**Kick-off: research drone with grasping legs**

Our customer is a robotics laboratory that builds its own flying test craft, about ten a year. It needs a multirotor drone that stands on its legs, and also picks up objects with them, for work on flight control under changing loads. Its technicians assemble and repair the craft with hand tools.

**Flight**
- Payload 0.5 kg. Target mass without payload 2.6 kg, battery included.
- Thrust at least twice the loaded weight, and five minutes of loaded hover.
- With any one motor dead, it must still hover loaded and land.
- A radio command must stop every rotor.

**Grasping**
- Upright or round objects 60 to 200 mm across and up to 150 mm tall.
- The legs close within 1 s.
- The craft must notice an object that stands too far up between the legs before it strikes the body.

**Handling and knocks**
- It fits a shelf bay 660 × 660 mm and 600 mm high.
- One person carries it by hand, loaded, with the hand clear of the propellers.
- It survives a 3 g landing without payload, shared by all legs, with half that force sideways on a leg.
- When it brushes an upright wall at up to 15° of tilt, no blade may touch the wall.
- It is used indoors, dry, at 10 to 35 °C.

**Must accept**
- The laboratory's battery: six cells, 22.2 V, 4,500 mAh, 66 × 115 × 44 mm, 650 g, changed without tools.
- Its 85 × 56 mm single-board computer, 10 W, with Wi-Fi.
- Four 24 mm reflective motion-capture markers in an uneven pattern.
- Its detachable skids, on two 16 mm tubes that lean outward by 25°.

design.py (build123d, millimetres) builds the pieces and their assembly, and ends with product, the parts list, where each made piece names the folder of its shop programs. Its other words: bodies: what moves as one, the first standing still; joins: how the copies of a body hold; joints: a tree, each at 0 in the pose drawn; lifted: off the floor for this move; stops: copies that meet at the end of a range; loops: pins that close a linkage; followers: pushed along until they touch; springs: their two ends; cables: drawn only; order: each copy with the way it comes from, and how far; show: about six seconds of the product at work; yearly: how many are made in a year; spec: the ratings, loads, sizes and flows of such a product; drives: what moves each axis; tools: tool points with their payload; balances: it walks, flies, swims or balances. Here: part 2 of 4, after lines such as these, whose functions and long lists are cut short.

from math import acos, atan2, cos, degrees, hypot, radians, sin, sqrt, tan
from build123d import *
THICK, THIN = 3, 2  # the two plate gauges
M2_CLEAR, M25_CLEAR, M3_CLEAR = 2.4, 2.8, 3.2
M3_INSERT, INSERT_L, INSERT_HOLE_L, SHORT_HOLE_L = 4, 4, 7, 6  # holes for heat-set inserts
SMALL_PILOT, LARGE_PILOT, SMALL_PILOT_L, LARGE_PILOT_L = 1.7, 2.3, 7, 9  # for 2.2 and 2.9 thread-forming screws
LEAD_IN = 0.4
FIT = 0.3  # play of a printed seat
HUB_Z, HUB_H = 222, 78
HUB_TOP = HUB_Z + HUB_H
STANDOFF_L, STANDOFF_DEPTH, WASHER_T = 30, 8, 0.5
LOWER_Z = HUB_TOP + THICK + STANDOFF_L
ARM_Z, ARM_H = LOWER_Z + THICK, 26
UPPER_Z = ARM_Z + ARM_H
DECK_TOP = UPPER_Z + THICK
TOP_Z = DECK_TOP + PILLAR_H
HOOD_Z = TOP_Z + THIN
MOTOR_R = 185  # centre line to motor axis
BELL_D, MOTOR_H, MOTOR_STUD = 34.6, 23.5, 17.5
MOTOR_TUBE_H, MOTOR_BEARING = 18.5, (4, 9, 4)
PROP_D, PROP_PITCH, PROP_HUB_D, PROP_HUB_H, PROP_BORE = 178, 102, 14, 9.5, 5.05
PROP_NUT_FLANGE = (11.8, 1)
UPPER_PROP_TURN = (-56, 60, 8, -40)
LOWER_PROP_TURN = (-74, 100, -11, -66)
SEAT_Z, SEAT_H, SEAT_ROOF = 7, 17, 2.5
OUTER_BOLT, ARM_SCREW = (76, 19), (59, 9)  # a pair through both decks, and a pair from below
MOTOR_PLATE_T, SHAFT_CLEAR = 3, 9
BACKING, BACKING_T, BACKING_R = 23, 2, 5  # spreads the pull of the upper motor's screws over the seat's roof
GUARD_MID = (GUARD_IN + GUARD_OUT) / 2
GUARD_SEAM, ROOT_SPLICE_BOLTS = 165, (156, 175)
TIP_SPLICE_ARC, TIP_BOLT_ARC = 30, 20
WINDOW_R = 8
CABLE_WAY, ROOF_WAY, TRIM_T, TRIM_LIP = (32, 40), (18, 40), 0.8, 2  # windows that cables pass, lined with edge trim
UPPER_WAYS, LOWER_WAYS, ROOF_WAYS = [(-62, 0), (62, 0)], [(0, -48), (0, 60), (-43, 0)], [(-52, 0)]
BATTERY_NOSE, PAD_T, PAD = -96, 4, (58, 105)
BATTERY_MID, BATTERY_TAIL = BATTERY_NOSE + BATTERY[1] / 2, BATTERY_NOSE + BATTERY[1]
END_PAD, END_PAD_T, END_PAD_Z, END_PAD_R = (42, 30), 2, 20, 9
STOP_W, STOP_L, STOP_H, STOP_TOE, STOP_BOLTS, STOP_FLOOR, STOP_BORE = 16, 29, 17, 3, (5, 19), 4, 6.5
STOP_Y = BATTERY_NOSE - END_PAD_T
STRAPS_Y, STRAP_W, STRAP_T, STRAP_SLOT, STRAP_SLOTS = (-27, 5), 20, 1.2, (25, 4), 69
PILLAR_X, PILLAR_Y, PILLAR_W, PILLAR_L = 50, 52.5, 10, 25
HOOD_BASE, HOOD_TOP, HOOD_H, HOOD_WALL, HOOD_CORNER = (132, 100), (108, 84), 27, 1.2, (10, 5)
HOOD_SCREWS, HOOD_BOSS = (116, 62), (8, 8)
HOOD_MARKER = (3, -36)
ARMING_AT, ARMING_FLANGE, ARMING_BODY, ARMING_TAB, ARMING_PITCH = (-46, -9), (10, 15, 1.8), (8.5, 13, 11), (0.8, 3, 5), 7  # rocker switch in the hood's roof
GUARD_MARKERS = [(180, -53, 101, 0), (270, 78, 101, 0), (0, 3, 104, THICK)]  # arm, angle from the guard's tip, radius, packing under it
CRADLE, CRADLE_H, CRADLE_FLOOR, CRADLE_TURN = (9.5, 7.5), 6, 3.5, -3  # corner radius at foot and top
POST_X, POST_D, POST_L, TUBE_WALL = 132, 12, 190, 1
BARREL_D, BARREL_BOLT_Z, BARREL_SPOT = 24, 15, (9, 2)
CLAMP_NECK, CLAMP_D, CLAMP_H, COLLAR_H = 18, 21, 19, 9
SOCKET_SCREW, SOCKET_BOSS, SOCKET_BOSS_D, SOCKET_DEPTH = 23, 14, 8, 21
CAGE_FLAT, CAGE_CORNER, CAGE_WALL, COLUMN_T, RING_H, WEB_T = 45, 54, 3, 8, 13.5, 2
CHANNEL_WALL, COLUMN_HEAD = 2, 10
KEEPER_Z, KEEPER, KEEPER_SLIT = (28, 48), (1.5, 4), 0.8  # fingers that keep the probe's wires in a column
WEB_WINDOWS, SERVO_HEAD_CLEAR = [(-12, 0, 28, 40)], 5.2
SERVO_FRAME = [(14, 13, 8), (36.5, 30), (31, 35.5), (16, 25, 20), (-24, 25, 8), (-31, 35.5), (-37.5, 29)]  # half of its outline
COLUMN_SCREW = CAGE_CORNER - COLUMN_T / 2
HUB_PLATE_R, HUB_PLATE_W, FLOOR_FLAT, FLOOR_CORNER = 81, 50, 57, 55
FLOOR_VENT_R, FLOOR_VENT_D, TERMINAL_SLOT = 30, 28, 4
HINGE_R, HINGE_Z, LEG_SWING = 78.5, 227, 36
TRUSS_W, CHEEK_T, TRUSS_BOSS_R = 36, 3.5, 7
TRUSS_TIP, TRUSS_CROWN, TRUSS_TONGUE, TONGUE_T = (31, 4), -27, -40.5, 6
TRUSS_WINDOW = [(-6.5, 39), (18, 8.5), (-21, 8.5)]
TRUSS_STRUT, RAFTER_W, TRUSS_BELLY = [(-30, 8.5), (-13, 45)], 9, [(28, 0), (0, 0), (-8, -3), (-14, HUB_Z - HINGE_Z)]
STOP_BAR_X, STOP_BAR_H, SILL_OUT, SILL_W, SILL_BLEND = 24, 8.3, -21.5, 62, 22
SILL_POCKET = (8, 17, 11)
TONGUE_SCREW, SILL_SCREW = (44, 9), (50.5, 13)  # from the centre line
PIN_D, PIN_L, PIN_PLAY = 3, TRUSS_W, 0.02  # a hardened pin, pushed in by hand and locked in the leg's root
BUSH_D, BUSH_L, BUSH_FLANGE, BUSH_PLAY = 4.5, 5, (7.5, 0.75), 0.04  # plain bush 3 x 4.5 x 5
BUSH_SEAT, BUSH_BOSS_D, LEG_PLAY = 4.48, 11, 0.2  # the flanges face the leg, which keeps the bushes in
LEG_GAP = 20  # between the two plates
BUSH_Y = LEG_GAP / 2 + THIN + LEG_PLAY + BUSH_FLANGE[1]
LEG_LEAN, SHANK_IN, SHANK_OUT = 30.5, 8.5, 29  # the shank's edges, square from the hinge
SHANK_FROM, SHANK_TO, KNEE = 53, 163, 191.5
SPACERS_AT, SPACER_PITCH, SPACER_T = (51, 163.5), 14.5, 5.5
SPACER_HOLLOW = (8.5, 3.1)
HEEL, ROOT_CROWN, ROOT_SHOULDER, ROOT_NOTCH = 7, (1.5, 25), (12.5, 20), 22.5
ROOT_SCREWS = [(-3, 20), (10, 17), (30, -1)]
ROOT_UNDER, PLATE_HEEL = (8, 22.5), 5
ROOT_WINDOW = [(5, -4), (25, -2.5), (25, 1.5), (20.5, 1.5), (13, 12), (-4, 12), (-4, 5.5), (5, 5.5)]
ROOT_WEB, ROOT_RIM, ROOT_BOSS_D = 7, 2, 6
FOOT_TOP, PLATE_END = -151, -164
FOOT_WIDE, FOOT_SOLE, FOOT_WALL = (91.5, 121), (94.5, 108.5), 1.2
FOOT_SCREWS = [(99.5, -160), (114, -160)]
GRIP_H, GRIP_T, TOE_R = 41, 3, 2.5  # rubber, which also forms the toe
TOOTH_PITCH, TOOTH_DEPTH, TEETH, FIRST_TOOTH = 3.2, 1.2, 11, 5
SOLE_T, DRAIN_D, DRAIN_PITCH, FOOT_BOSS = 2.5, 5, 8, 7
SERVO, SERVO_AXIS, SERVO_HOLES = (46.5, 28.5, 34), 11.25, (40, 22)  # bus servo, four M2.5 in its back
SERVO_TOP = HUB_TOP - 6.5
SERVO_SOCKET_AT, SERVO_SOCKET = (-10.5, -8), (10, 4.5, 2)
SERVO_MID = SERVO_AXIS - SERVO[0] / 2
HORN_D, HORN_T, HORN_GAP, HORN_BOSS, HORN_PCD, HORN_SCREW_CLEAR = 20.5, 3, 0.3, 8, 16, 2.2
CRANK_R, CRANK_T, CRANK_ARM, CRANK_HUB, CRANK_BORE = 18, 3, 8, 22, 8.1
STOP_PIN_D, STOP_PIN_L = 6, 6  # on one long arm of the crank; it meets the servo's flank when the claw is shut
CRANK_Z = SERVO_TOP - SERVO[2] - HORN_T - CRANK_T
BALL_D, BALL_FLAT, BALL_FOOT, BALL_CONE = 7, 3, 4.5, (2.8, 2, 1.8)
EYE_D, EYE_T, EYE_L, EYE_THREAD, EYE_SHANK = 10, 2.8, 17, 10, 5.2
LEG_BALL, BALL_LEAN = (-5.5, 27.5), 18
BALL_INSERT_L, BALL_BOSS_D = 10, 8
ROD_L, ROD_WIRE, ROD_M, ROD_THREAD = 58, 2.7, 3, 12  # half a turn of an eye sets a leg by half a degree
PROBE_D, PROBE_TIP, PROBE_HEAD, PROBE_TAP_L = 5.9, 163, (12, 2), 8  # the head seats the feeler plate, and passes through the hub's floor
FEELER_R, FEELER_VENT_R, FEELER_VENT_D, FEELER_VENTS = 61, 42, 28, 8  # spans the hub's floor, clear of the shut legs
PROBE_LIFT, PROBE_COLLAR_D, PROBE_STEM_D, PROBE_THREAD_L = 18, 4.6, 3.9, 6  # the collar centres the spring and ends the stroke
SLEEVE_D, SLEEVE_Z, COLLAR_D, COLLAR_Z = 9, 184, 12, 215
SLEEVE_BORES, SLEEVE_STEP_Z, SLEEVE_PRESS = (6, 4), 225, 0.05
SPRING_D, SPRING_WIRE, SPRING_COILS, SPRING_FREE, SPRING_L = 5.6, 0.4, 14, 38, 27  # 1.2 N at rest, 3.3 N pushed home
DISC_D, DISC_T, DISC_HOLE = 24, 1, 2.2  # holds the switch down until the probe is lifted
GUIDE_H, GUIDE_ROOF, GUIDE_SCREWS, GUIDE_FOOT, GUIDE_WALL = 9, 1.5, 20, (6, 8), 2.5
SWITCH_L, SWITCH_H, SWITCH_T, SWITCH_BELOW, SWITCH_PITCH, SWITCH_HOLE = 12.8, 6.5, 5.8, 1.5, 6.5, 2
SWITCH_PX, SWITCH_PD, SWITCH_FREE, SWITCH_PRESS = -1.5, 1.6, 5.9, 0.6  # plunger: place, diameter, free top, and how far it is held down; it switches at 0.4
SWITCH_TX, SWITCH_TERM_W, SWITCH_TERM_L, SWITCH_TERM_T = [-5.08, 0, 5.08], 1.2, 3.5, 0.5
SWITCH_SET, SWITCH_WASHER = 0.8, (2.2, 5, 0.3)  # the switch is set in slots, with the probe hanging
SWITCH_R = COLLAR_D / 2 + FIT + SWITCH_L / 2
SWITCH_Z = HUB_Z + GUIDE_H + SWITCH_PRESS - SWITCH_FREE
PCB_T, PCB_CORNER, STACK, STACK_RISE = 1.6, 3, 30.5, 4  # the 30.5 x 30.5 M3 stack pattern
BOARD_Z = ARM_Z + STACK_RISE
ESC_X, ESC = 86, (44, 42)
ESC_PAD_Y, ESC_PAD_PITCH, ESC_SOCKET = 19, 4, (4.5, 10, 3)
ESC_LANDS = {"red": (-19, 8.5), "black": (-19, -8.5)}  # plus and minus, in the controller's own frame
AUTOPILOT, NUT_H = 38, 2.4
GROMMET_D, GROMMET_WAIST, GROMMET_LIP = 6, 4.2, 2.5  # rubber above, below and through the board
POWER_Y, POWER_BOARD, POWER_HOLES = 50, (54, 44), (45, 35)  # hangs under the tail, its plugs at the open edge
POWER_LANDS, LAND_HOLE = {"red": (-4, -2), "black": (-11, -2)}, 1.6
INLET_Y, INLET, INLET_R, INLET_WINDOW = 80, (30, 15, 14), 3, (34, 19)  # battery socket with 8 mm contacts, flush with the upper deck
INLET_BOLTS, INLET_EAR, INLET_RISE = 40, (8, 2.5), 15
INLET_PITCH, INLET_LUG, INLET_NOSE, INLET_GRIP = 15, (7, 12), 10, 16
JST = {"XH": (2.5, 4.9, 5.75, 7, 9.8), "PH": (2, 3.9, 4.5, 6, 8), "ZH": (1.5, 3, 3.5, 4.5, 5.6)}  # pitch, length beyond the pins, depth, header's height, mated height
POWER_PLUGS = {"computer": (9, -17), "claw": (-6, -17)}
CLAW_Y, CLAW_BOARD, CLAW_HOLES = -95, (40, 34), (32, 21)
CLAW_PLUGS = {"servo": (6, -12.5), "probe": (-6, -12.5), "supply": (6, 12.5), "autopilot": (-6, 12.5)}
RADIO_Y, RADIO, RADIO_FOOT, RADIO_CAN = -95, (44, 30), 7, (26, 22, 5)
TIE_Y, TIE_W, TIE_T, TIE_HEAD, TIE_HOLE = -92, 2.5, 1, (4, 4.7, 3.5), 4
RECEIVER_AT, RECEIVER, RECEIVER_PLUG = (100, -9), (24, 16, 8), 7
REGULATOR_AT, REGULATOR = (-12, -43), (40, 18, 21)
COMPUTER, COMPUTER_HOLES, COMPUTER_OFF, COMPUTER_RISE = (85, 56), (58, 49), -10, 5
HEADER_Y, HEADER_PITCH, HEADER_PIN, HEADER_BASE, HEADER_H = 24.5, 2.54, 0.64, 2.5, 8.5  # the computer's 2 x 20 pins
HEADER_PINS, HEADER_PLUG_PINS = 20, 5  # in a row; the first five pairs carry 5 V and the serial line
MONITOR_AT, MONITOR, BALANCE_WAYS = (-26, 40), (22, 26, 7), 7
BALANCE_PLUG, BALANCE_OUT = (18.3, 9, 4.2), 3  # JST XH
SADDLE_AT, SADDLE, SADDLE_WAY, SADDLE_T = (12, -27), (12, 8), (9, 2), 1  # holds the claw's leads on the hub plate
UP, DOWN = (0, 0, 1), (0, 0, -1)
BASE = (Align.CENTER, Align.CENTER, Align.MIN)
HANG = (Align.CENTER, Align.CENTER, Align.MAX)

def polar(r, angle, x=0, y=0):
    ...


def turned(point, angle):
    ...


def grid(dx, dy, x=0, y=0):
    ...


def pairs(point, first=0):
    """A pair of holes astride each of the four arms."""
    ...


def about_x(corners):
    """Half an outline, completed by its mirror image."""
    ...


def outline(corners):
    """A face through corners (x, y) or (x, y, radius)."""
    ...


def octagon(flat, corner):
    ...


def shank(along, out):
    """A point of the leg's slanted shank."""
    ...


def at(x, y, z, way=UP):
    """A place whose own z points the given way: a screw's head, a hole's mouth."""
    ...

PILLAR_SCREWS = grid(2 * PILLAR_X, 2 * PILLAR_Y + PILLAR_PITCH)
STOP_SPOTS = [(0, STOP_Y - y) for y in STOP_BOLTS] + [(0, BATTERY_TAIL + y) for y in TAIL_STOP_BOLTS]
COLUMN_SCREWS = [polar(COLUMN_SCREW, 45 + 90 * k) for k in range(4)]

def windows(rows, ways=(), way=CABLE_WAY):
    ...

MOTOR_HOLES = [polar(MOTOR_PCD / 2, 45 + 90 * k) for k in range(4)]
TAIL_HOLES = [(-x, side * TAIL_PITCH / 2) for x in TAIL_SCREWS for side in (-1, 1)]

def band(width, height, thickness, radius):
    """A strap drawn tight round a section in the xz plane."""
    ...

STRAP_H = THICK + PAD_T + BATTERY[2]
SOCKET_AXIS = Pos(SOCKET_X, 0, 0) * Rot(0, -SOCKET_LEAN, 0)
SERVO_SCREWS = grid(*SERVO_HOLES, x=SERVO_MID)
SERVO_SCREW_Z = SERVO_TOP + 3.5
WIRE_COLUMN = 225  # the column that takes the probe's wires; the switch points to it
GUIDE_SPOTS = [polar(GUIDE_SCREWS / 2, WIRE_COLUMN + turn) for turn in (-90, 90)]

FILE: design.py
def make_hub_floor():
    with BuildPart() as plate:
        with BuildSketch() as plan:
            add(octagon(FLOOR_FLAT, FLOOR_CORNER))
            fillet(plan.vertices(), 5)
            with PolarLocations(FLOOR_VENT_R, 4, 45):
                Circle(FLOOR_VENT_D / 2, mode=Mode.SUBTRACT)
            with PolarLocations(FLOOR_VENT_R / 2, 1, WIRE_COLUMN):  # for the switch's terminals
                Rectangle(FLOOR_VENT_R, TERMINAL_SLOT, mode=Mode.SUBTRACT)
        extrude(amount=THIN)
        Hole((COLLAR_D + FIT) / 2)
        with Locations(*pairs(SILL_SCREW), *COLUMN_SCREWS):
            Hole(M3_CLEAR / 2)
        with Locations(*GUIDE_SPOTS):
            Hole(M2_CLEAR / 2)
    return plate.part


def make_hub_cage():
    """A ring, four columns and the frame from which the servo hangs."""
    column = 2 * (CAGE_FLAT * sqrt(2) - CAGE_CORNER)
    with BuildPart() as cage:
        with BuildSketch():
            add(octagon(CAGE_FLAT, CAGE_CORNER))
            add(octagon(CAGE_FLAT - CAGE_WALL, CAGE_CORNER - COLUMN_T), mode=Mode.SUBTRACT)
        extrude(amount=RING_H)
        with BuildSketch():
            with PolarLocations(COLUMN_SCREW, 4, 45):
                Rectangle(COLUMN_T, column)
        extrude(amount=HUB_H)
        with BuildSketch(Plane.XY.offset(RING_H)):  # the columns are channels
            with PolarLocations(COLUMN_SCREW - CHANNEL_WALL, 4, 45):
                Rectangle(COLUMN_T, column - 2 * CHANNEL_WALL)
        extrude(amount=HUB_H - RING_H - COLUMN_HEAD, mode=Mode.SUBTRACT)
        with BuildSketch(Plane.XY.offset(HUB_H)):  # web, notched for the trusses' tongues
            add(octagon(CAGE_FLAT, CAGE_CORNER))
            with PolarLocations(0, 4):
                Rectangle(CAGE_CORNER, TRUSS_W + 2 * FIT, align=(Align.MIN, Align.CENTER), mode=Mode.SUBTRACT)
            add(windows(WEB_WINDOWS), mode=Mode.SUBTRACT)
        extrude(amount=-WEB_T)
        with BuildSketch(Plane.XY.offset(HUB_H)):  # the frame lies on the servo's back, and leads the pull of a single link into the columns
            add(outline(about_x(SERVO_FRAME)))
            add(windows(WEB_WINDOWS), mode=Mode.SUBTRACT)
        extrude(amount=SERVO_TOP - HUB_TOP)
        with Locations(*[(x, y, HUB_H) for x, y in SERVO_SCREWS]):
            CounterBoreHole(M25_CLEAR / 2, SERVO_HEAD_CLEAR / 2, HUB_TOP - SERVO_SCREW_Z, HUB_TOP - SERVO_TOP)
        with BuildSketch(Plane.XY.offset(HUB_H)):  # room for the hub plate's edge trim
            RectangleRounded(*[size + 2 * (TRIM_LIP + FIT) for size in CABLE_WAY], WINDOW_R, rotation=90)
        extrude(amount=-TRIM_T - FIT, mode=Mode.SUBTRACT)
        with Locations(*[Rot(0, 0, WIRE_COLUMN) * Pos(CAGE_CORNER - COLUMN_T + KEEPER[0] / 2, 0, z) for z in KEEPER_Z]):
            Box(KEEPER[0], column - CHANNEL_WALL, KEEPER[1])
            Box(KEEPER[0], KEEPER_SLIT, KEEPER[1], mode=Mode.SUBTRACT)
        with Locations(*[at(x, y, z, way) for x, y in COLUMN_SCREWS for z, way in ((0, DOWN), (HUB_H, UP))]):
            Hole(M3_INSERT / 2, INSERT_HOLE_L)
    return cage.part


def make_truss():
    """Two cheeks, joined by a sill, a tongue and the bar that stops the leg; origin on the hinge."""
    foot, top, back, half = HUB_Z - HINGE_Z, HUB_TOP - HINGE_Z, CAGE_FLAT - HINGE_R, TRUSS_W / 2
    slope = lambda z: TRUSS_TIP[0] + (z - TRUSS_TIP[1]) * (TRUSS_CROWN - TRUSS_TIP[0]) / (top - TRUSS_TIP[1])
    under = top - TONGUE_T
    with BuildPart() as truss:
        with BuildSketch(Plane.XZ.offset(half), Plane.XZ.offset(CHEEK_T - half)):
            add(outline([TRUSS_TIP, *TRUSS_BELLY, (back, foot), (back, foot + RING_H), TRUSS_STRUT[0], (*TRUSS_STRUT[1], 2), (slope(under) - RAFTER_W, under),
                         (TRUSS_TONGUE, under), (TRUSS_TONGUE, top), (TRUSS_CROWN, top)]))
            Circle(TRUSS_BOSS_R)
            add(outline([(x, z, 1.2) for x, z in TRUSS_WINDOW]), mode=Mode.SUBTRACT)
        extrude(amount=-CHEEK_T)
        with BuildSketch(Plane.XZ):
            add(outline([(TRUSS_TONGUE, under), (slope(under), under), (TRUSS_CROWN, top), (TRUSS_TONGUE, top)]))
            add(outline([(STOP_BAR_X, TRUSS_TIP[1]), TRUSS_TIP, (STOP_BAR_X, TRUSS_TIP[1] + STOP_BAR_H)]))
        extrude(amount=half - CHEEK_T / 2, both=True)
        with BuildSketch(Plane.XY.offset(foot)):  # the sill blends into the cage
            with BuildLine():
                RadiusArc((back, SILL_W / 2), (SILL_OUT + CHEEK_T, half), -SILL_BLEND)
                Polyline((SILL_OUT + CHEEK_T, half), (SILL_OUT + CHEEK_T, half - CHEEK_T), (SILL_OUT, half - CHEEK_T), (SILL_OUT, 0), (back, 0), (back, SILL_W / 2))
            make_face()
            mirror(about=Plane.XZ)
        extrude(amount=RING_H)
        with Locations(((back + SILL_OUT) / 2, 0, foot)):
            Box(*SILL_POCKET, align=BASE, mode=Mode.SUBTRACT)
        for side in (-1, 1):
            with Locations(at(0, side * half, 0, (0, side, 0))):
                Cylinder(BUSH_BOSS_D / 2, half - BUSH_Y, align=HANG)
            with Locations(at(0, side * BUSH_Y, 0, (0, -side, 0))):
                CounterSinkHole(BUSH_SEAT / 2, BUSH_SEAT / 2 + LEAD_IN, half, 90)
            with Locations((TONGUE_SCREW[0] - HINGE_R, side * TONGUE_SCREW[1], top)):
                Hole(M3_INSERT / 2, TONGUE_T)
            with Locations(at(SILL_SCREW[0] - HINGE_R, side * SILL_SCREW[1], foot, DOWN)):
                Hole(M3_INSERT / 2, INSERT_HOLE_L)
    return truss.part


# ---------------------------------------------------------------- legs, with the hinge as origin

BALL_WAY = polar(1, 90 + BALL_LEAN)
BALL_SEAT = polar(-BALL_FOOT, 90 + BALL_LEAN, *LEG_BALL)
SHANK_MID = (SHANK_IN + SHANK_OUT) / 2
SPACER_SCREWS = [shank(along, SHANK_MID + side * SPACER_PITCH / 2) for along in SPACERS_AT for side in (-1, 1)]


def leg_head():
    """The outline that plates and root share, from the stop's nose over the ball's seat to the heel."""
    nose = shank((SHANK_OUT * sin(radians(LEG_LEAN)) - TRUSS_TIP[1]) / cos(radians(LEG_LEAN)), SHANK_OUT)
    seat = lambda x: (x, BALL_SEAT[1] + (x - BALL_SEAT[0]) * tan(radians(BALL_LEAN)))
    return [nose, (ROOT_NOTCH, TRUSS_TIP[1], 2), (*ROOT_SHOULDER, 4), seat(ROOT_CROWN[0]), seat(-HEEL), (-HEEL, -HEEL, 4)]


def make_leg_plate():
    with BuildPart() as plate:
        with BuildSketch():
            add(outline(leg_head() + [(PLATE_HEEL, -HEEL, 3), (*shank(SHANK_FROM, SHANK_IN), 20), (*shank(SHANK_TO, SHANK_IN), 3),
                                      (FOOT_WIDE[0], PLATE_END, 1), (FOOT_WIDE[1] - 2.5, PLATE_END, 1), (*shank(KNEE, SHANK_OUT), 2)]))
        extrude(amount=THIN)
        with Locations((0, 0), *FOOT_SCREWS):
            Hole(M3_CLEAR / 2)
        with Locations(*ROOT_SCREWS, *SPACER_SCREWS):
            Hole(M2_CLEAR / 2)
    return plate.part


def both_faces(points):
    return [at(x, side * LEG_GAP / 2, z, (0, side, 0)) for x, z in points for side in (-1, 1)]


def make_leg_root():
    flank = outline(leg_head() + [(ROOT_UNDER[0], -HEEL), (*shank(ROOT_UNDER[1], SHANK_OUT), 3)])
    with BuildPart() as root:
        with BuildSketch(Plane.XZ):
            add(flank)
            add(outline([(x, z, 1.5) for x, z in ROOT_WINDOW]), mode=Mode.SUBTRACT)
        extrude(amount=LEG_GAP / 2, both=True)
        with BuildSketch(Plane.XZ.offset(LEG_GAP / 2), Plane.XZ.offset(-ROOT_WEB / 2)):  # under the plates both flanks are sunk to a web
            add(flank)
            offset(amount=-ROOT_RIM)
            Circle(BUSH_BOSS_D / 2, mode=Mode.SUBTRACT)
            with Locations(*ROOT_SCREWS):
                Circle(ROOT_BOSS_D / 2, mode=Mode.SUBTRACT)
        extrude(amount=(ROOT_WEB - LEG_GAP) / 2, mode=Mode.SUBTRACT)
        with Locations(at(BALL_SEAT[0], 0, BALL_SEAT[1], (BALL_WAY[0], 0, BALL_WAY[1]))):
            Cylinder(BALL_BOSS_D / 2, BALL_INSERT_L, align=HANG)
            Hole(M3_INSERT / 2, BALL_INSERT_L + INSERT_L)
        with Locations(*both_faces(ROOT_SCREWS)):
            Hole(SMALL_PILOT / 2, SMALL_PILOT_L)
        with Locations(*both_faces([(0, 0)])):
            CounterSinkHole((PIN_D + PIN_PLAY) / 2, PIN_D / 2 + LEAD_IN, LEG_GAP / 2, 90)
        with Locations(at(0, 0, -HEEL, DOWN)):  # set screw
            CounterBoreHole(M3_CLEAR / 2, M3_INSERT / 2, INSERT_L, HEEL)
    return root.part


def make_leg_spacer():
    with BuildPart() as spacer:
        with BuildSketch(Plane.XZ):
            SlotCenterToCenter(SPACER_PITCH, SPACER_T)
            SlotOverall(*SPACER_HOLLOW, mode=Mode.SUBTRACT)
            with GridLocations(SPACER_PITCH, 0, 2, 1):
                Circle(SMALL_PILOT / 2, mode=Mode.SUBTRACT)
        extrude(amount=LEG_GAP / 2, both=True)
    return spacer.part


SOLE_Z, GRIP_TOP = -HINGE_Z, GRIP_H - HINGE_Z


def foot_edge(side, z, inset=0):
    """A point of the foot's inner face (side 0) or outer face (side 1)."""
    return FOOT_SOLE[side] + (z - SOLE_Z) * (FOOT_WIDE[side] - FOOT_SOLE[side]) / (FOOT_TOP - SOLE_Z) + (-inset if side else inset), z


def make_foot():
    """Its inner face is rebated for the grip pad."""
    low, step, high = SOLE_Z + SOLE_T, GRIP_TOP + FOOT_WALL, FOOT_TOP - FOOT_WALL
    with BuildPart() as foot:
        with BuildSketch(Plane.XZ):
            add(outline([foot_edge(0, SOLE_Z, GRIP_T), (*foot_edge(1, SOLE_Z), 1.5), (*foot_edge(1, FOOT_TOP), 1), foot_edge(0, FOOT_TOP), foot_edge(0, GRIP_TOP), foot_edge(0, GRIP_TOP, GRIP_T)]))
        extrude(amount=LEG_GAP / 2, both=True)
        with BuildSketch(Plane.XZ):  # hollow, with a column for each pair of screws
            add(outline([foot_edge(0, low, GRIP_T + FOOT_WALL), foot_edge(1, low, FOOT_WALL), foot_edge(1, high, FOOT_WALL), foot_edge(0, high, FOOT_WALL),
                         foot_edge(0, step, FOOT_WALL), foot_edge(0, step, GRIP_T + FOOT_WALL)]))
            with Locations(*FOOT_SCREWS):
                Circle(FOOT_BOSS / 2, mode=Mode.SUBTRACT)
        extrude(amount=LEG_GAP / 2 - FOOT_WALL, both=True, mode=Mode.SUBTRACT)
        with Locations(*[at((sum(FOOT_SOLE) + GRIP_T) / 2, y, SOLE_Z, DOWN) for y in (-DRAIN_PITCH / 2, DRAIN_PITCH / 2)]):  # the powder runs out here
            Hole(DRAIN_D / 2, SOLE_T + 1)
        with Locations(*both_faces(FOOT_SCREWS)):
            Hole(LARGE_PILOT / 2, LARGE_PILOT_L)
    return foot.part


def make_grip_pad():
    """Toothed rubber; it lies on its flank, with the leg's outline in the xy plane."""
    lean = degrees(atan2(FOOT_SOLE[0] - FOOT_WIDE[0], FOOT_TOP - SOLE_Z))
    with BuildPart() as pad:
        with BuildSketch():
            add(outline([(*foot_edge(0, SOLE_Z), TOE_R), foot_edge(0, SOLE_Z, GRIP_T), foot_edge(0, GRIP_TOP, GRIP_T), foot_edge(0, GRIP_TOP)]))
            with Locations(*[foot_edge(0, SOLE_Z + FIRST_TOOTH + k * TOOTH_PITCH) for k in range(TEETH)]):
                RegularPolygon(TOOTH_DEPTH, 4, rotation=lean, mode=Mode.SUBTRACT)
        extrude(amount=LEG_GAP)
    return pad.part


# ---------------------------------------------------------------- claw drive

HORN_HOLES = [polar(HORN_PCD / 2, 45 + 90 * k) for k in range(4)]
CRANK_BALL_HOLES = [polar(CRANK_R, 90 * k) for k in range(4)]

CRANK_BALL = Vector(0, CRANK_R, CRANK_Z - BALL_FOOT)
OPEN_BALL, SHUT_BALL = (Vector(HINGE_R + x, 0, HINGE_Z + z) for x, z in (LEG_BALL, turned(LEG_BALL, -LEG_SWING)))
LINK_L = (OPEN_BALL - CRANK_BALL).length
CRANK_SWING = int(90 - degrees(acos((SHUT_BALL.X**2 + CRANK_R**2 + (SHUT_BALL.Z - CRANK_BALL.Z) ** 2 - LINK_L**2) / (2 * SHUT_BALL.X * CRANK_R))))
STOP_PIN = (0, -(SERVO[1] + STOP_PIN_D) / 2 / cos(radians(CRANK_SWING)))


def make_servo_case():
    """Its output points down from z = 0."""
    with BuildPart() as case:
        with BuildSketch():
            with Locations((SERVO_MID, 0)):
                RectangleRounded(*SERVO[:2], 2)
        extrude(amount=SERVO[2])
        with BuildSketch(Plane.XY.offset(9), Plane.XY.offset(SERVO[2] - 5)):  # seams of the case
            with Locations((SERVO_MID, 0)):
                Rectangle(SERVO[0] + 1, SERVO[1] + 1)
                RectangleRounded(SERVO[0] - 0.6, SERVO[1] - 0.6, 1.7, mode=Mode.SUBTRACT)
        extrude(amount=0.4, mode=Mode.SUBTRACT)
        with Locations(at(0, 0, 0, DOWN)):
            Hole(HORN_BOSS / 2 + 0.03, 8)
        with Locations((*SERVO_SOCKET_AT, SERVO[2])):  # bus plug in its socket
            Box(*SERVO_SOCKET, align=BASE)
        with Locations(*[(x, y, SERVO[2]) for x, y in SERVO_SCREWS]):
            Hole(1.25, 5)
    return case.part


def make_servo_horn():
    with BuildPart() as horn:
        with Locations((0, 0, -HORN_T)):
            Cylinder(HORN_D / 2, HORN_T - HORN_GAP, align=BASE)
            Cylinder(HORN_BOSS / 2, 2, align=HANG)
            Cylinder(HORN_BOSS / 2, HORN_T + 7.9, align=BASE)
        with Locations(*HORN_HOLES):
            Hole(1)
    return horn.part


def make_crank():
    with BuildPart() as crank:
        with BuildSketch() as plan:
            Circle(CRANK_HUB / 2)
            with PolarLocations(0, 2, angular_range=180):
                SlotCenterToCenter(2 * CRANK_R, CRANK_ARM)
            with Locations((0, STOP_PIN[1] / 2)):
                SlotCenterToCenter(-STOP_PIN[1], CRANK_ARM, rotation=90)
            fillet(plan.vertices().filter_by(lambda v: abs(hypot(v.X, v.Y) - CRANK_HUB / 2) < 0.01), 2)
        extrude(amount=CRANK_T)
        Hole(CRANK_BORE / 2)
        with Locations(*HORN_HOLES):
            Hole(HORN_SCREW_CLEAR / 2)
        with Locations(*CRANK_BALL_HOLES, STOP_PIN):
            Hole(1.5)  # tapped M3
    return crank.part


def make_link_ball():
    """Brass ball on a conical foot, which points to -z."""
    with BuildPart() as ball:
        Sphere(BALL_D / 2)
        split(bisect_by=Plane.XY.offset(BALL_FLAT), keep=Keep.BOTTOM)
        with Locations((0, 0, -BALL_FOOT)):
            Cone(*BALL_CONE, align=BASE)
        Hole(1.55)
    return ball.part


def make_link_eye():
    """Nylon eye; its shank points to +x."""
    with BuildPart() as eye:
        Cylinder(EYE_D / 2, EYE_T)
        Box(EYE_L - EYE_THREAD, EYE_SHANK + 1, EYE_T, align=(Align.MIN, Align.CENTER, Align.CENTER))
        with Locations(at(EYE_L, 0, 0, (1, 0, 0))):
            Cylinder(EYE_SHANK / 2, EYE_THREAD + 1, align=HANG)
            Hole(ROD_M / 2, EYE_THREAD - 0.5)
        Sphere(BALL_D / 2 + 0.03, mode=Mode.SUBTRACT)
    return eye.part


def make_push_rod():
    """Wire with a rolled thread at each end."""
    with BuildPart() as rod:
        Cylinder(ROD_WIRE / 2, ROD_L, align=BASE)
        with Locations((0, 0, 0), (0, 0, ROD_L - ROD_THREAD)):
            Cylinder(ROD_M / 2, ROD_THREAD, align=BASE)
    return rod.part


PROBE_L, SLEEVE_L = HUB_Z + GUIDE_H - PROBE_TIP, HUB_Z + GUIDE_H - GUIDE_ROOF - SLEEVE_Z
SPRING_SEAT, PROBE_STOP = SLEEVE_STEP_Z - SPRING_L - PROBE_TIP, SLEEVE_STEP_Z - PROBE_LIFT - PROBE_TIP  # the two shoulders, from the tip


def make_probe():
    """Stands on its head, to which the feeler plate is screwed."""
    with BuildPart() as probe:
        for d, length in (PROBE_HEAD, (PROBE_D, SPRING_SEAT), (PROBE_COLLAR_D, PROBE_STOP), (PROBE_STEM_D, PROBE_L)):
            Cylinder(d / 2, length, align=BASE)
        chamfer(probe.edges().sort_by(Axis.Z)[0], FIT)
        chamfer(probe.edges().sort_by(Axis.Z)[-1], FIT)
        with Locations((0, 0, PROBE_L)):
            Hole(1, PROBE_THREAD_L)  # tapped M2
        with Locations(at(0, 0, 0, DOWN)):
            Hole(1.5, PROBE_TAP_L)  # tapped M3
    return probe.part


def make_probe_sleeve():
    with BuildPart() as bush:
        Cylinder((SLEEVE_D + SLEEVE_PRESS) / 2, SLEEVE_L, align=BASE)
        chamfer(bush.edges().filter_by(GeomType.CIRCLE), LEAD_IN)
        with Locations(at(0, 0, 0, DOWN)):
            CounterSinkHole(SLEEVE_BORES[0] / 2, SLEEVE_BORES[0] / 2 + FIT, SLEEVE_STEP_Z - SLEEVE_Z, 60)
        Hole(SLEEVE_BORES[1] / 2)
    return bush.part


def make_probe_spring():
    return sleeve(SPRING_D - 2 * SPRING_WIRE, SPRING_D, SPRING_L)


def make_probe_disc():
    return sleeve(DISC_HOLE, DISC_D, DISC_T)


def make_feeler_plate():
    """Round, since the probe is free to turn."""
    with BuildPart() as plate:
        with BuildSketch():
            Circle(FEELER_R)
            with PolarLocations(FEELER_VENT_R, FEELER_VENTS):
                Circle(FEELER_VENT_D / 2, mode=Mode.SUBTRACT)
        extrude(amount=THIN)
        Hole(M3_CLEAR / 2)
    return plate.part


SWITCH_SCREWS = [s * SWITCH_PITCH / 2 for s in (-1, 1)]


def make_probe_guide():
    """Its collar passes through the hub's floor; the switch stands toward +x."""
    with BuildPart() as guide:
        with BuildSketch():
            SlotCenterToCenter(GUIDE_SCREWS, GUIDE_FOOT[0], rotation=90)
            with Locations((0, SWITCH_T / 2)):  # wall for the switch
                Rectangle(SWITCH_R + SWITCH_L / 2, GUIDE_WALL, align=Align.MIN)
        extrude(amount=GUIDE_FOOT[1])
        with Locations(at(0, 0, COLLAR_Z - HUB_Z, DOWN)):
            Cylinder(COLLAR_D / 2, HUB_Z + GUIDE_H - COLLAR_Z, align=HANG)
            CounterSinkHole(SLEEVE_D / 2, SLEEVE_D / 2 + LEAD_IN, SLEEVE_Z + SLEEVE_L - COLLAR_Z, 90)
        Hole(SLEEVE_BORES[1] / 2 + FIT)
        with Locations(*[at(0, s * GUIDE_SCREWS / 2, 0, DOWN) for s in (-1, 1)]):
            Hole(SMALL_PILOT / 2, SMALL_PILOT_L)
        with BuildSketch(Plane.XZ.offset(-SWITCH_T / 2)):
            with Locations(*[(SWITCH_R + x, SWITCH_Z - HUB_Z) for x in SWITCH_SCREWS]):
                SlotCenterToCenter(2 * SWITCH_SET, M2_CLEAR, rotation=90)
        extrude(amount=-GUIDE_WALL, mode=Mode.SUBTRACT)
    return guide.part


def make_switch_case():
    """Lies on z = 0, its plunger toward +y, the origin between its holes."""
    top = SWITCH_H - SWITCH_BELOW
    with BuildPart() as case:
        with Locations((0, top - SWITCH_H / 2, SWITCH_T / 2)):
            Box(SWITCH_L, SWITCH_H, SWITCH_T)
        chamfer(case.edges().filter_by(Axis.Z), 0.4)
        with Locations((-SWITCH_PITCH / 2, 0, SWITCH_T / 2), (SWITCH_PITCH / 2, 0, SWITCH_T / 2)):
            Cylinder(SWITCH_HOLE / 2, SWITCH_T, mode=Mode.SUBTRACT)
        with Locations(Location((SWITCH_PX, top - 1, SWITCH_T / 2), (90, 0, 0))):
            Cylinder(SWITCH_PD / 2 + 0.05, 2.4, mode=Mode.SUBTRACT)  # the plunger's guide
        with BuildSketch(Plane.XY.offset(SWITCH_T - 1.2)):
            with Locations((0, top - SWITCH_H / 2)):
                Rectangle(SWITCH_L, SWITCH_H)
                Rectangle(SWITCH_L - 0.4, SWITCH_H - 0.4, mode=Mode.SUBTRACT)
        extrude(amount=0.15, mode=Mode.SUBTRACT)  # joint of case and cover
    return case.part


def make_switch_plunger():
    foot = SWITCH_H - SWITCH_BELOW - 1.2
    with BuildPart() as plunger:
        with Locations(Location((SWITCH_PX, (SWITCH_FREE + foot) / 2, SWITCH_T / 2), (90, 0, 0))):
            Cylinder(SWITCH_PD / 2, SWITCH_FREE - foot)
        fillet(plunger.edges().group_by(Axis.Y)[-1], SWITCH_PD / 5)
    return plunger.part


def make_switch_terminals():
    with BuildPart() as tabs:
        with Locations(*[(x, -SWITCH_BELOW - SWITCH_TERM_L / 2, SWITCH_T / 2) for x in SWITCH_TX]):
            Box(SWITCH_TERM_T, SWITCH_TERM_L, SWITCH_TERM_W)
    return tabs.part


# ---------------------------------------------------------------- boards and modules

def board(size, holes, hole=M3_CLEAR, x=0):
    with BuildSketch() as plan:
        RectangleRounded(*size, PCB_CORNER)
        with Locations(*grid(*holes, x=x)):
            Circle(hole / 2, mode=Mode.SUBTRACT)
    return plan.sketch


def make_power_board():
    plan = board(POWER_BOARD, POWER_HOLES)
    with BuildPart() as pcb:
        extrude(plan, amount=PCB_T)
        with Locations(*POWER_LANDS.values()):
            Hole(LAND_HOLE / 2)
    return pcb.part


def make_claw_board():
    plan = board(CLAW_BOARD, CLAW_HOLES)
    with BuildPart() as pcb:
        extrude(plan, amount=PCB_T)
    return pcb.part


def make_speed_controller():
    """Four channels; the battery lands and the signal socket face -x."""
    plan = board(ESC, (STACK, STACK))
    with BuildPart() as esc:
        extrude(plan, amount=PCB_T)
        with Locations((0, 0, PCB_T)):
            Box(22, 28, 3, align=BASE)  # heat spreader over the transistors
            with GridLocations(4, 0, 6, 1):
                Box(1.5, 28, 6, align=BASE)
            with GridLocations(ESC_PAD_PITCH, 2 * ESC_PAD_Y, 6, 2):  # phase lands
                Box(2.8, 3.6, 0.2, align=BASE)
        with Locations(at(17, 0, PCB_T + 4.9, (0, 1, 0))):  # bulk capacitor
            Cylinder(5, 20)
        with Locations((ESC_LANDS["red"][0], 0, PCB_T)):
            Box(*ESC_SOCKET, align=BASE)
        with Locations(*[(x, y, PCB_T) for x, y in ESC_LANDS.values()]):
            Box(5.5, 6, 0.2, align=BASE)
    return esc.part


def make_flight_controller():
    plan = board((AUTOPILOT, AUTOPILOT), (STACK, STACK), GROMMET_WAIST)
    with BuildPart() as autopilot:
        extrude(plan, amount=PCB_T)
        with Locations((0, 0, PCB_T)):
            with Locations((-4, 0)):
                Box(12, 12, 1.5, align=BASE)  # processor
            with Locations((7, 0)):
                Box(4, 4, 1, align=BASE)  # inertial sensor
            with PolarLocations(AUTOPILOT / 2 - 2.5, 4):  # sockets
                Box(4.5, 20, 4, align=BASE)
    return autopilot.part


def make_damper():
    """A waisted grommet; the board lies on z = 0."""
    with BuildPart() as damper:
        with Locations((0, 0, -GROMMET_LIP), (0, 0, PCB_T)):
            Cylinder(GROMMET_D / 2, GROMMET_LIP, align=BASE)
        Cylinder(GROMMET_WAIST / 2, PCB_T, align=BASE)
        Hole(1.5)
    return damper.part


def make_computer():
    plan = board(COMPUTER, COMPUTER_HOLES, M25_CLEAR, COMPUTER_OFF)
    with BuildPart() as computer:
        extrude(plan, amount=PCB_T)
        with Locations((0, 0, PCB_T)):
            with Locations((34, 0)):  # network and USB sockets
                with GridLocations(0, 18, 1, 3):
                    Box(18, 14.5, 14, align=BASE)
            with Locations((COMPUTER_OFF, HEADER_Y)):
                Box(HEADER_PINS * HEADER_PITCH, 2 * HEADER_PITCH, HEADER_BASE, align=BASE)
                with GridLocations(HEADER_PITCH, HEADER_PITCH, HEADER_PINS, 2):
                    Box(HEADER_PIN, HEADER_PIN, HEADER_H, align=BASE)
            with Locations((COMPUTER_OFF, -2)):  # heat sink
                Box(30, 30, 3, align=BASE)
                with GridLocations(4, 0, 8, 1):
                    Box(1.5, 30, 11, align=BASE)
    return computer.part


def make_computer_plug():
    """A low socket strip; its wires leave by the side."""
    with BuildPart() as plug:
        Box(HEADER_PLUG_PINS * HEADER_PITCH, 2 * HEADER_PITCH, HEADER_H, align=BASE)
        with GridLocations(HEADER_PITCH, HEADER_PITCH, HEADER_PLUG_PINS, 2):
            Box(HEADER_PIN - 0.04, HEADER_PIN - 0.04, HEADER_H - 1, align=BASE, mode=Mode.SUBTRACT)
    return plug.part


def make_receiver():
    with BuildPart() as receiver:
        Box(*RECEIVER, align=BASE)
        fillet(receiver.edges().filter_by(Axis.Z), 1.5)
    return receiver.part


def make_receiver_plug():
    with BuildPart() as plug:
        Box(RECEIVER_PLUG, 12, RECEIVER[2], align=(Align.MAX, Align.CENTER, Align.MIN))
        chamfer(plug.edges().filter_by(Axis.Y).group_by(Axis.X)[0], 1)
    return plug.part


def make_telemetry_radio():
    """A board with a screening can, on a foam block."""
    with BuildPart() as radio:
        Box(RADIO[0] - 20, RADIO[1] - 2, RADIO_FOOT, align=BASE)
        with Locations((0, 0, RADIO_FOOT)):
            Box(*RADIO, PCB_T, align=BASE)
            with Locations((-5, 0, PCB_T)):
                Box(*RADIO_CAN, align=BASE)
    return radio.part


def make_radio_plug():
    with BuildPart() as plug:
        Box(7, RADIO[1] - 2, RADIO_CAN[2], align=BASE)
        with Locations((3.5, 0, 2.5)):
            Box(1, RADIO[1] - 6, 1.2, mode=Mode.SUBTRACT)
    return plug.part


TIE_H = THICK + RADIO_FOOT + PCB_T + RADIO_CAN[2]


def make_cable_tie():
    loop = band(RADIO[0], TIE_H, TIE_T, 0.1)
    with BuildPart() as tie:
        extrude(loop, amount=TIE_W / 2, both=True)
        with Locations((RADIO[0] / 2 + TIE_T, 0, -TIE_H / 2)):
            Box(*TIE_HEAD, align=HANG)
    return tie.part


def make_regulator():
    with BuildPart() as regulator:
        Box(*REGULATOR, align=BASE)
        fillet(regulator.edges().filter_by(Axis.Z), 1.5)
        with Locations((0, 0, REGULATOR[2])):
            with GridLocations(0, 4, 1, 4):  # cooling grooves
                Box(REGULATOR[0], 2, 3, align=HANG, mode=Mode.SUBTRACT)
    return regulator.part


def make_cell_monitor():
    with BuildPart() as monitor:
        Box(*MONITOR, align=BASE)
        fillet(monitor.edges().filter_by(Axis.Z), 1)
        with Locations((0, MONITOR[1] / 2 + BALANCE_OUT, MONITOR[2] / 2)):  # socket
            Box(BALANCE_PLUG[0] - 0.04, *BALANCE_PLUG[1:], align=(Align.CENTER, Align.MAX, Align.CENTER), mode=Mode.SUBTRACT)
    return monitor.part


def make_balance_plug():
    """Its wires leave at y = 0."""
    with BuildPart() as plug:
        Box(*BALANCE_PLUG, align=(Align.CENTER, Align.MAX, Align.CENTER))
        with GridLocations(JST["XH"][0], 0, BALANCE_WAYS, 1):
            Box(2, 2, 2, mode=Mode.SUBTRACT)
    return plug.part


def make_cable_saddle():
    """A foot and a sprung tongue; the leads run along y."""
    with BuildPart() as saddle:
        Box(*SADDLE, SADDLE_T, align=BASE)
        with BuildSketch(Plane.XZ):
            with Locations((0, SADDLE_T + SADDLE_WAY[1] / 2)):
                RectangleRounded(*[size + 2 * SADDLE_T for size in SADDLE_WAY], SADDLE_T)
                Rectangle(*SADDLE_WAY, mode=Mode.SUBTRACT)
            with Locations((SADDLE_WAY[0] / 2, SADDLE_T)):
                Rectangle(SADDLE_T, SADDLE_T / 2, align=Align.MIN, mode=Mode.SUBTRACT)
        extrude(amount=SADDLE[1] / 4, both=True)
    return saddle.part


def make_board_plug(series, ways):
    """Upright header with its keyed housing plugged in."""
    pitch, ends, depth, header, mated = JST[series]
    width, wall = (ways - 1) * pitch + ends, pitch / 3
    with BuildPart() as plug:
        Box(width, depth, header, align=BASE)
        Box(width - 2 * wall, depth - 2 * wall, mated, align=BASE)
        with Locations((0, 0, mated)):
            with GridLocations(pitch, 0, ways, 1):
                Box(pitch - 0.5, pitch - 0.5, 1, align=HANG, mode=Mode.SUBTRACT)
    return plug.part


def inlet_key(grip=0):
    """Two corners are cut off, so that the plug enters one way only."""
    x, y, cut = INLET[0] / 2 - 1.5 + grip, INLET[1] / 2 - 1.5 + grip, 3
    return outline(about_x([(-x, y), (x - cut, y), (x, y - cut)]))

def make_battery_socket():
    """Stands on its ears, mouth up, with a solder lug under each contact."""
    with BuildPart() as socket:
        with BuildSketch():
            RectangleRounded(*INLET[:2], INLET_R)
        extrude(amount=INLET[2])
        with BuildSketch():
            SlotCenterToCenter(INLET_BOLTS, INLET_EAR[0])
            with GridLocations(INLET_BOLTS, 0, 2, 1):
                Circle(M3_CLEAR / 2, mode=Mode.SUBTRACT)
        extrude(amount=INLET_EAR[1])
        with GridLocations(INLET_PITCH, 0, 2, 1):
            Cylinder(INLET_LUG[0] / 2, INLET_LUG[1], align=HANG)
        with BuildSketch(Plane.XY.offset(INLET[2])):
            add(inlet_key())
        extrude(amount=-INLET_NOSE, mode=Mode.SUBTRACT)
    return socket.part


def make_battery_plug():
    with BuildPart() as plug:
        with BuildSketch():
            RectangleRounded(*INLET[:2], INLET_R)
        extrude(amount=INLET_GRIP)
        with BuildSketch():
            add(inlet_key(grip=0.02))
        extrude(amount=-INLET_NOSE)
    return plug.part


# ---------------------------------------------------------------- standard parts

def sleeve(bore, outer, length):
    with BuildPart() as ring:
        Cylinder(outer / 2, length, align=BASE)
        Hole(bore / 2)
    return ring.part


def screw(d, length, head, key=None):
    """The head's half section stands on z = 0; key: hexagon socket across flats, or a cross recess."""
    top = head[-1][1]
    with BuildPart() as part:
        with BuildSketch(Plane.XZ):
            add(outline([(0, -length), (0.38 * d, -length), (d / 2, 0.12 * d - length), *head, (0, top)]))
        revolve(axis=Axis.Z)
        with BuildSketch(Plane.XY.offset(top)):
            if key:
                RegularPolygon(key / 2, 6, major_radius=False)
            else:
                Rectangle(d, d / 5)
                Rectangle(d / 5, d)
        extrude(amount=-0.4 * d, mode=Mode.SUBTRACT)
    return part.part


def make_button_screw(d, length):
    r, h, key = {2.5: (2.35, 1.4, 1.5), 3: (2.85, 1.65, 2)}[d]
    return screw(d, length, [(d / 2, 0), (r, 0), (r, 0.15 * h), (0.78 * r, 0.68 * h), (0.47 * r, h)], key)


def make_cap_screw(d, length):
    r, key = {2: (1.9, 1.5), 2.5: (2.25, 2), 3: (2.75, 2.5)}[d]
    return screw(d, length, [(d / 2, 0), (r, 0), (r, 0.9 * d), (r - 0.1 * d, d)], key)


def make_sunk_screw(length):
    return screw(3, length, [(1.5, -1.86), (3.36, 0)], 2)


def make_tapping_screw(d, length):
    r, h = 0.95 * d, 0.83 * d
    return screw(d, length, [(d / 2, 0), (r, 0), (r, 0.55 * h), (0.66 * r, h)])


def make_set_screw():
    return screw(3, 5, [(1.5, 0)], 1.5)


def make_nut(d, flats, height, collar=0):
    """collar: the nylon insert's crown on a lock nut."""
    with BuildPart() as nut:
        with BuildSketch():
            RegularPolygon(flats / 2, 6, major_radius=False)
        extrude(amount=height)
        if collar:
            with Locations((0, 0, height)):
                Cylinder(0.47 * flats, collar, align=BASE)
            fillet(nut.edges().group_by(Axis.Z)[-1], collar / 3)
        Hole(d / 2)
    return nut.part


def make_propeller_nut():
    flange_d, flange_t = PROP_NUT_FLANGE
    with BuildPart() as nut:
        add(make_nut(5, 8, 5, 1.5))
        Cylinder(flange_d / 2, flange_t, align=BASE)
        Hole(2.5)
    return nut.part


def make_standoff(d, flats, length, depth):
    with BuildPart() as standoff:
        Cylinder(0.59 * flats, length, align=BASE)
        chamfer(standoff.edges().filter_by(GeomType.CIRCLE), 0.08 * flats)
        with BuildSketch():
            RegularPolygon(flats / 2, 6, major_radius=False, rotation=30)
        extrude(amount=length, mode=Mode.INTERSECT)
        with Locations(at(0, 0, 0, DOWN), at(0, 0, length)):
            Hole(d / 2, depth)
    return standoff.part


def make_insert(d, length=INSERT_L):
    with BuildPart() as insert:
        Cylinder((d + 1) / 2, length, align=HANG)
        Hole(d / 2)
    return insert.part


def make_hinge_pin():
    with BuildPart() as pin:
        Cylinder(PIN_D / 2, PIN_L, align=BASE)
        chamfer(pin.edges().filter_by(GeomType.CIRCLE), 0.3)
    return pin.part


def make_hinge_bush():
    """Its flange stands on z = 0."""
    flange_d, flange_t = BUSH_FLANGE
    with BuildPart() as bush:
        Cylinder(BUSH_D / 2, BUSH_L - flange_t, align=HANG)
        chamfer(bush.edges().sort_by(Axis.Z)[0], 0.3)
        Cylinder(flange_d / 2, flange_t, align=BASE)
        Hole((PIN_D + BUSH_PLAY) / 2)
    return bush.part


# ---------------------------------------------------------------- where each copy sits

BODY = Rot(0, 0, -45)
QUARTERS = [Rot(0, 0, 90 * k) for k in range(4)]  # right, far, left, near
DIAGONALS = [BODY * q for q in QUARTERS]
POSTS = [side * Pos(POST_X, 0, 0) for side in DIAGONALS[::2]]
HINGES = [q * Pos(HINGE_R, 0, HINGE_Z) for q in QUARTERS]
MOTOR_AXES = [q * Pos(MOTOR_R, 0, 0) for q in QUARTERS]
SEAT_LOW, SEAT_TOP = ARM_Z + SEAT_Z, ARM_Z + SEAT_Z + SEAT_H
FLIP = Rot(180, 0, 0)
MOTORS = [m * side for m in MOTOR_AXES for side in (Pos(0, 0, SEAT_TOP), Pos(0, 0, SEAT_LOW) * FLIP)]  # upper and lower of each arm
ROTOR_SENSE = [(-1) ** (k + low) for k in range(4) for low in (0, 1)]  # 1: anticlockwise from above
PROP_RISE = MOTOR_H + PROP_HUB_H / 2
PROPS = [Pos(*polar(MOTOR_R, 90 * k), z) * Rot(0, 0, turn[k]) for k in range(4) for z, turn in ((SEAT_TOP + PROP_RISE, UPPER_PROP_TURN), (SEAT_LOW - PROP_RISE, LOWER_PROP_TURN))]
BATTERY_Z = DECK_TOP + PAD_T
HUNG_Z = LOWER_Z - STACK_RISE  # the two boards under the lower deck
COMPUTER_Z = HOOD_Z + COMPUTER_RISE
INLET_Z = ARM_Z + INLET_RISE
POWER_AT, CLAW_AT = BODY * Pos(0, POWER_Y, HUNG_Z) * FLIP, BODY * Pos(0, CLAW_Y, HUNG_Z) * Rot(0, 180, 0)
ESC_AT = [side * Pos(ESC_X, 0, BOARD_Z) for side in DIAGONALS[::2]]
HEADER_PLUG_X = COMPUTER_OFF - (HEADER_PINS - HEADER_PLUG_PINS) * HEADER_PITCH / 2
PLUG_AT = {use: frame * Pos(*spot, PCB_T) for frame, plugs in ((POWER_AT, POWER_PLUGS), (CLAW_AT, CLAW_PLUGS)) for use, spot in plugs.items()}

LINK_WAY = (OPEN_BALL - CRANK_BALL).normalized()
LINKS = [q * Plane(CRANK_BALL, LINK_WAY, LINK_WAY.cross(Vector(UP).cross(LINK_WAY))).location for q in QUARTERS]
EYES = LINKS + [link * Pos(LINK_L, 0, 0) * Rot(0, 0, 180) for link in LINKS]
CRANK_BALLS = [q * at(*CRANK_BALL, DOWN) for q in QUARTERS]
LEG_BALLS = [q * at(*OPEN_BALL, (BALL_WAY[0], 0, BALL_WAY[1])) for q in QUARTERS]
SWITCH_AT = Rot(0, 0, WIRE_COLUMN) * Plane((SWITCH_R, SWITCH_T / 2, SWITCH_Z), (1, 0, 0), (0, -1, 0)).location


def spots(points, z, way=UP, frame=Location()):
    return [frame * at(x, y, z, way) for x, y in points]


def each(frames, places):
    return [frame * place for frame in frames for place in places]


def leg_screws(points):
    return each(HINGES, [place * Pos(0, 0, THIN) for place in both_faces(points)])


def guard_marker(arm, angle, radius, packing):
    return Pos(*polar(radius, arm + angle, *polar(MOTOR_R, arm)), DECK_TOP + packing)


AUTOPILOT_BOLTS = grid(STACK, STACK)
SPLICE_BOLTS = [turned(polar(GUARD_MID, s * TIP_BOLT_ARC / 2, MOTOR_R), 45 + 90 * k) for k in range(4) for s in (-1, 1)] + [polar(r, 90 * k) for k in range(4) for r in ROOT_SPLICE_BOLTS]
CLAMP_SCREW_Z = DECK_TOP + CLAMP_H - COLLAR_H / 2
SOCKET_BOSSES = each(POSTS, [Pos(0, 0, LOWER_Z) * SOCKET_AXIS * at(SOCKET_BOSS, 0, -SOCKET_SCREW, (1, 0, 0))])

PLACES = {
    # hub
    "Hub cage": [Pos(0, 0, HUB_Z)],
    "Cage insert": spots(COLUMN_SCREWS, HUB_TOP) + spots(COLUMN_SCREWS, HUB_Z, DOWN),
    "Hub plate": [Pos(0, 0, HUB_TOP)],
    "Hub trim": [Pos(0, 0, HUB_TOP) * Rot(0, 0, 90)],
    "Cable saddle": [BODY * Pos(*SADDLE_AT, HUB_TOP + THICK)],
    "Column screw": spots(COLUMN_SCREWS, HUB_TOP + THICK),
    "Tongue screw": spots(pairs(TONGUE_SCREW), HUB_TOP + THICK),
    "Hub floor": [Pos(0, 0, HUB_Z - THIN)],
    "Floor screw": spots(COLUMN_SCREWS + pairs(SILL_SCREW), HUB_Z - THIN, DOWN),
    "Standoff": spots(pairs(OUTER_BOLT), HUB_TOP + THICK),
    "Standoff screw": spots(pairs(OUTER_BOLT), HUB_TOP, DOWN),
    "Truss": HINGES,
    "Truss insert": each(QUARTERS, [at(x, s * y, z, way) for (x, y), z, way in ((TONGUE_SCREW, HUB_TOP, UP), (SILL_SCREW, HUB_Z, DOWN)) for s in (-1, 1)]),
    "Hinge bush": each(HINGES, [at(0, s * BUSH_Y, 0, (0, -s, 0)) for s in (-1, 1)]),
    # legs
    "Leg plate": each(HINGES, [Plane.XZ.offset(y).location for y in (LEG_GAP / 2, -LEG_GAP / 2 - THIN)]),
    "Leg root": HINGES,
    "Leg spacer": each(HINGES, [Pos(x, 0, z) * Rot(0, -LEG_LEAN, 0) for x, z in (shank(along, SHANK_MID) for along in SPACERS_AT)]),
    "Foot": HINGES,
    "Grip pad": each(HINGES, [Plane.XZ.offset(-LEG_GAP / 2).location]),
    "Leg screw": leg_screws(ROOT_SCREWS + SPACER_SCREWS),
    "Foot screw": leg_screws(FOOT_SCREWS),
    "Hinge pin": each(HINGES, [at(0, -PIN_L / 2, 0, (0, 1, 0))]),
    "Pin insert": each(HINGES, [at(0, 0, -HEEL, DOWN)]),
    "Pin set screw": each(HINGES, [at(0, 0, -PIN_D / 2 - 5, DOWN)]),
    "Ball insert": each(LEG_BALLS, [Pos(0, 0, -BALL_FOOT)]),
    # claw drive
    "Servo case": [Pos(0, 0, SERVO_TOP - SERVO[2])],
    "Servo horn": [Pos(0, 0, SERVO_TOP - SERVO[2])],
    "Servo screw": spots(SERVO_SCREWS, SERVO_SCREW_Z),
    "Crank": [Pos(0, 0, CRANK_Z)],
    "Crank screw": spots(HORN_HOLES, CRANK_Z, DOWN),
    "Stop pin": spots([STOP_PIN], CRANK_Z + CRANK_T),
    "Stop pin screw": spots([STOP_PIN], CRANK_Z + CRANK_T + STOP_PIN_L),
    "Link ball": CRANK_BALLS + LEG_BALLS,
    "Link eye": EYES,
    "Link screw": each(CRANK_BALLS + LEG_BALLS, [Pos(0, 0, BALL_FLAT)]),
    "Push rod": each(LINKS, [at((LINK_L - ROD_L) / 2, 0, 0, (1, 0, 0))]),
    "Rod nut": each(EYES, [at(EYE_L, 0, 0, (1, 0, 0))]),
    "Probe": [Pos(0, 0, PROBE_TIP)],
    "Probe sleeve": [Pos(0, 0, SLEEVE_Z)],
    "Probe spring": [Pos(0, 0, PROBE_TIP + SPRING_SEAT)],
    "Probe disc": [Pos(0, 0, PROBE_TIP + PROBE_L)],
    "Probe screw": [Pos(0, 0, PROBE_TIP + PROBE_L + DISC_T)],
    "Feeler plate": [Pos(0, 0, PROBE_TIP - THIN)],
    "Feeler screw": spots([(0, 0)], PROBE_TIP - THIN, DOWN),
    "Probe guide": [Pos(0, 0, HUB_Z) * Rot(0, 0, WIRE_COLUMN)],
    "Guide screw": spots(GUIDE_SPOTS, HUB_Z - THIN, DOWN),
    "Switch case": [SWITCH_AT],
    "Switch plunger": [SWITCH_AT * Pos(0, -SWITCH_PRESS, 0)],
    "Switch terminals": [SWITCH_AT],
    "Switch washer": [SWITCH_AT * at(x, 0, z, way) for z, way in ((SWITCH_T, UP), (-GUIDE_WALL, DOWN)) for x in SWITCH_SCREWS],
    "Switch screw": [SWITCH_AT * at(x, 0, SWITCH_T + SWITCH_WASHER[2]) for x in SWITCH_SCREWS],
    "Switch nut": [SWITCH_AT * at(x, 0, -GUIDE_WALL - SWITCH_WASHER[2], DOWN) for x in SWITCH_SCREWS],
    # arms and rotors
    "Arm": each(QUARTERS, [Pos(0, 0, ARM_Z)]),
    "Arm insert": each(MOTOR_AXES, spots(TAIL_HOLES, SEAT_LOW + MOTOR_PLATE_T, DOWN)),
    "Root insert": spots(pairs(ARM_SCREW), ARM_Z, DOWN),
    "Root screw": spots(pairs(ARM_SCREW), LOWER_Z, DOWN),
    "Motor plate": each(MOTOR_AXES, [Pos(0, 0, SEAT_LOW)]),
    "Tail screw": each(MOTOR_AXES, spots(TAIL_HOLES, SEAT_LOW, DOWN)),
    "Backing plate": each(MOTORS[::2], [Pos(0, 0, -SEAT_ROOF - BACKING_T)]),
    "Motor base": MOTORS,
    "Motor stator": MOTORS,
    "Motor bell": MOTORS,
    "Motor bearing": each(MOTORS, [Pos(0, 0, 2), Pos(0, 0, MOTOR_TUBE_H - MOTOR_BEARING[2])]),
    "Motor washer": each(MOTORS[::2], spots(MOTOR_HOLES, -SEAT_ROOF - BACKING_T, DOWN)),
    "Upper motor screw": each(MOTORS[::2], spots(MOTOR_HOLES, -SEAT_ROOF - BACKING_T - WASHER_T, DOWN)),
    "Motor screw": each(MOTORS[1::2], spots(MOTOR_HOLES, -MOTOR_PLATE_T, DOWN)),
    "Propeller CCW": [p for p, sense in zip(PROPS, ROTOR_SENSE) if sense > 0],
    "Propeller CW": [p for p, sense in zip(PROPS, ROTOR_SENSE) if sense < 0],
    "Propeller nut": each(MOTORS, [Pos(0, 0, MOTOR_H + PROP_HUB_H)]),
    # decks and guards
    "Lower deck": [BODY * Pos(0, 0, LOWER_Z)],
    "Upper deck": [BODY * Pos(0, 0, UPPER_Z)],
    "Deck trim": spots(LOWER_WAYS, LOWER_Z, UP, BODY) + spots(UPPER_WAYS, UPPER_Z, UP, BODY),
    "Deck washer": spots(pairs(OUTER_BOLT), DECK_TOP),
    "Wave washer": spots(pairs(OUTER_BOLT), DECK_TOP + WASHER_T),
    "Claw bolt": spots(pairs(OUTER_BOLT), DECK_TOP + 2 * WASHER_T),
    "Guard": each(DIAGONALS, [Pos(0, 0, UPPER_Z)]),
    "Tip splice": each(MOTOR_AXES, [Pos(0, 0, DECK_TOP)]),
    "Root splice": each(DIAGONALS, [Pos(0, 0, DECK_TOP)]),
    "Splice screw": spots(SPLICE_BOLTS, DECK_TOP + THICK, UP, BODY),
    "Splice nut": spots(SPLICE_BOLTS, UPPER_Z, DOWN, BODY),
    "Marker": [BODY * Pos(*HOOD_MARKER, HOOD_Z + HOOD_H)] + [guard_marker(*m) for m in GUARD_MARKERS],
    "Marker seat": [guard_marker(270, CRADLE_TURN, GUARD_MID, THICK) * Rot(0, 0, 90)],
    # battery bay
    "Pillar": [BODY * Pos(x, y, DECK_TOP) * Rot(0, 0, 0 if y > 0 else 180) for x, y in grid(2 * PILLAR_X, 2 * PILLAR_Y)],
    "Pillar insert": spots(PILLAR_SCREWS, DECK_TOP, DOWN, BODY) + spots(PILLAR_SCREWS, TOP_Z, UP, BODY),
    "Pillar foot screw": spots(PILLAR_SCREWS, UPPER_Z, DOWN, BODY),
    "Top plate screw": spots(PILLAR_SCREWS, HOOD_Z, UP, BODY),
    "Top plate": [BODY * Pos(0, 0, TOP_Z)],
    "Roof trim": spots(ROOF_WAYS, TOP_Z, UP, BODY),
    "Hood": [BODY * Pos(0, 0, HOOD_Z)],
    "Hood insert": spots(grid(*HOOD_SCREWS), HOOD_Z, DOWN, BODY),
    "Hood screw": spots(grid(*HOOD_SCREWS), TOP_Z, DOWN, BODY),
    "Arming switch": [BODY * Pos(*ARMING_AT, HOOD_Z + HOOD_H)],
    "Battery": [BODY * Pos(0, BATTERY_NOSE, BATTERY_Z)],
    "Battery pad": [BODY * Pos(0, BATTERY_MID, DECK_TOP)],
    "End pad": [BODY * Plane.XZ.offset(-BATTERY_NOSE).location * Pos(0, BATTERY_Z + END_PAD_Z, 0)],
    "Battery strap": [BODY * Pos(0, y, UPPER_Z + STRAP_H / 2) for y in STRAPS_Y],
    "Battery stop": [BODY * Pos(0, STOP_Y, DECK_TOP)],
    "Tail stop": [BODY * Pos(0, BATTERY_TAIL, DECK_TOP)],
    "Stop screw": spots(STOP_SPOTS, DECK_TOP + STOP_FLOOR, UP, BODY),
    "Stop nut": spots(STOP_SPOTS, UPPER_Z, DOWN, BODY),
    # posts and crossbar
    "Post": each(POSTS, [Pos(0, 0, ARM_Z)]),
    "Post barrel": each(POSTS, [Pos(0, 0, ARM_Z)]),
    "Barrel bolt": each(POSTS, [at(0, BARREL_D / 2 - BARREL_SPOT[1], ARM_Z + BARREL_BOLT_Z, (0, 1, 0))]),
    "Barrel nut": each(POSTS, [at(0, BARREL_SPOT[1] - BARREL_D / 2, ARM_Z + BARREL_BOLT_Z, (0, -1, 0))]),
    "Post clamp": each(POSTS, [Pos(0, 0, DECK_TOP)]),
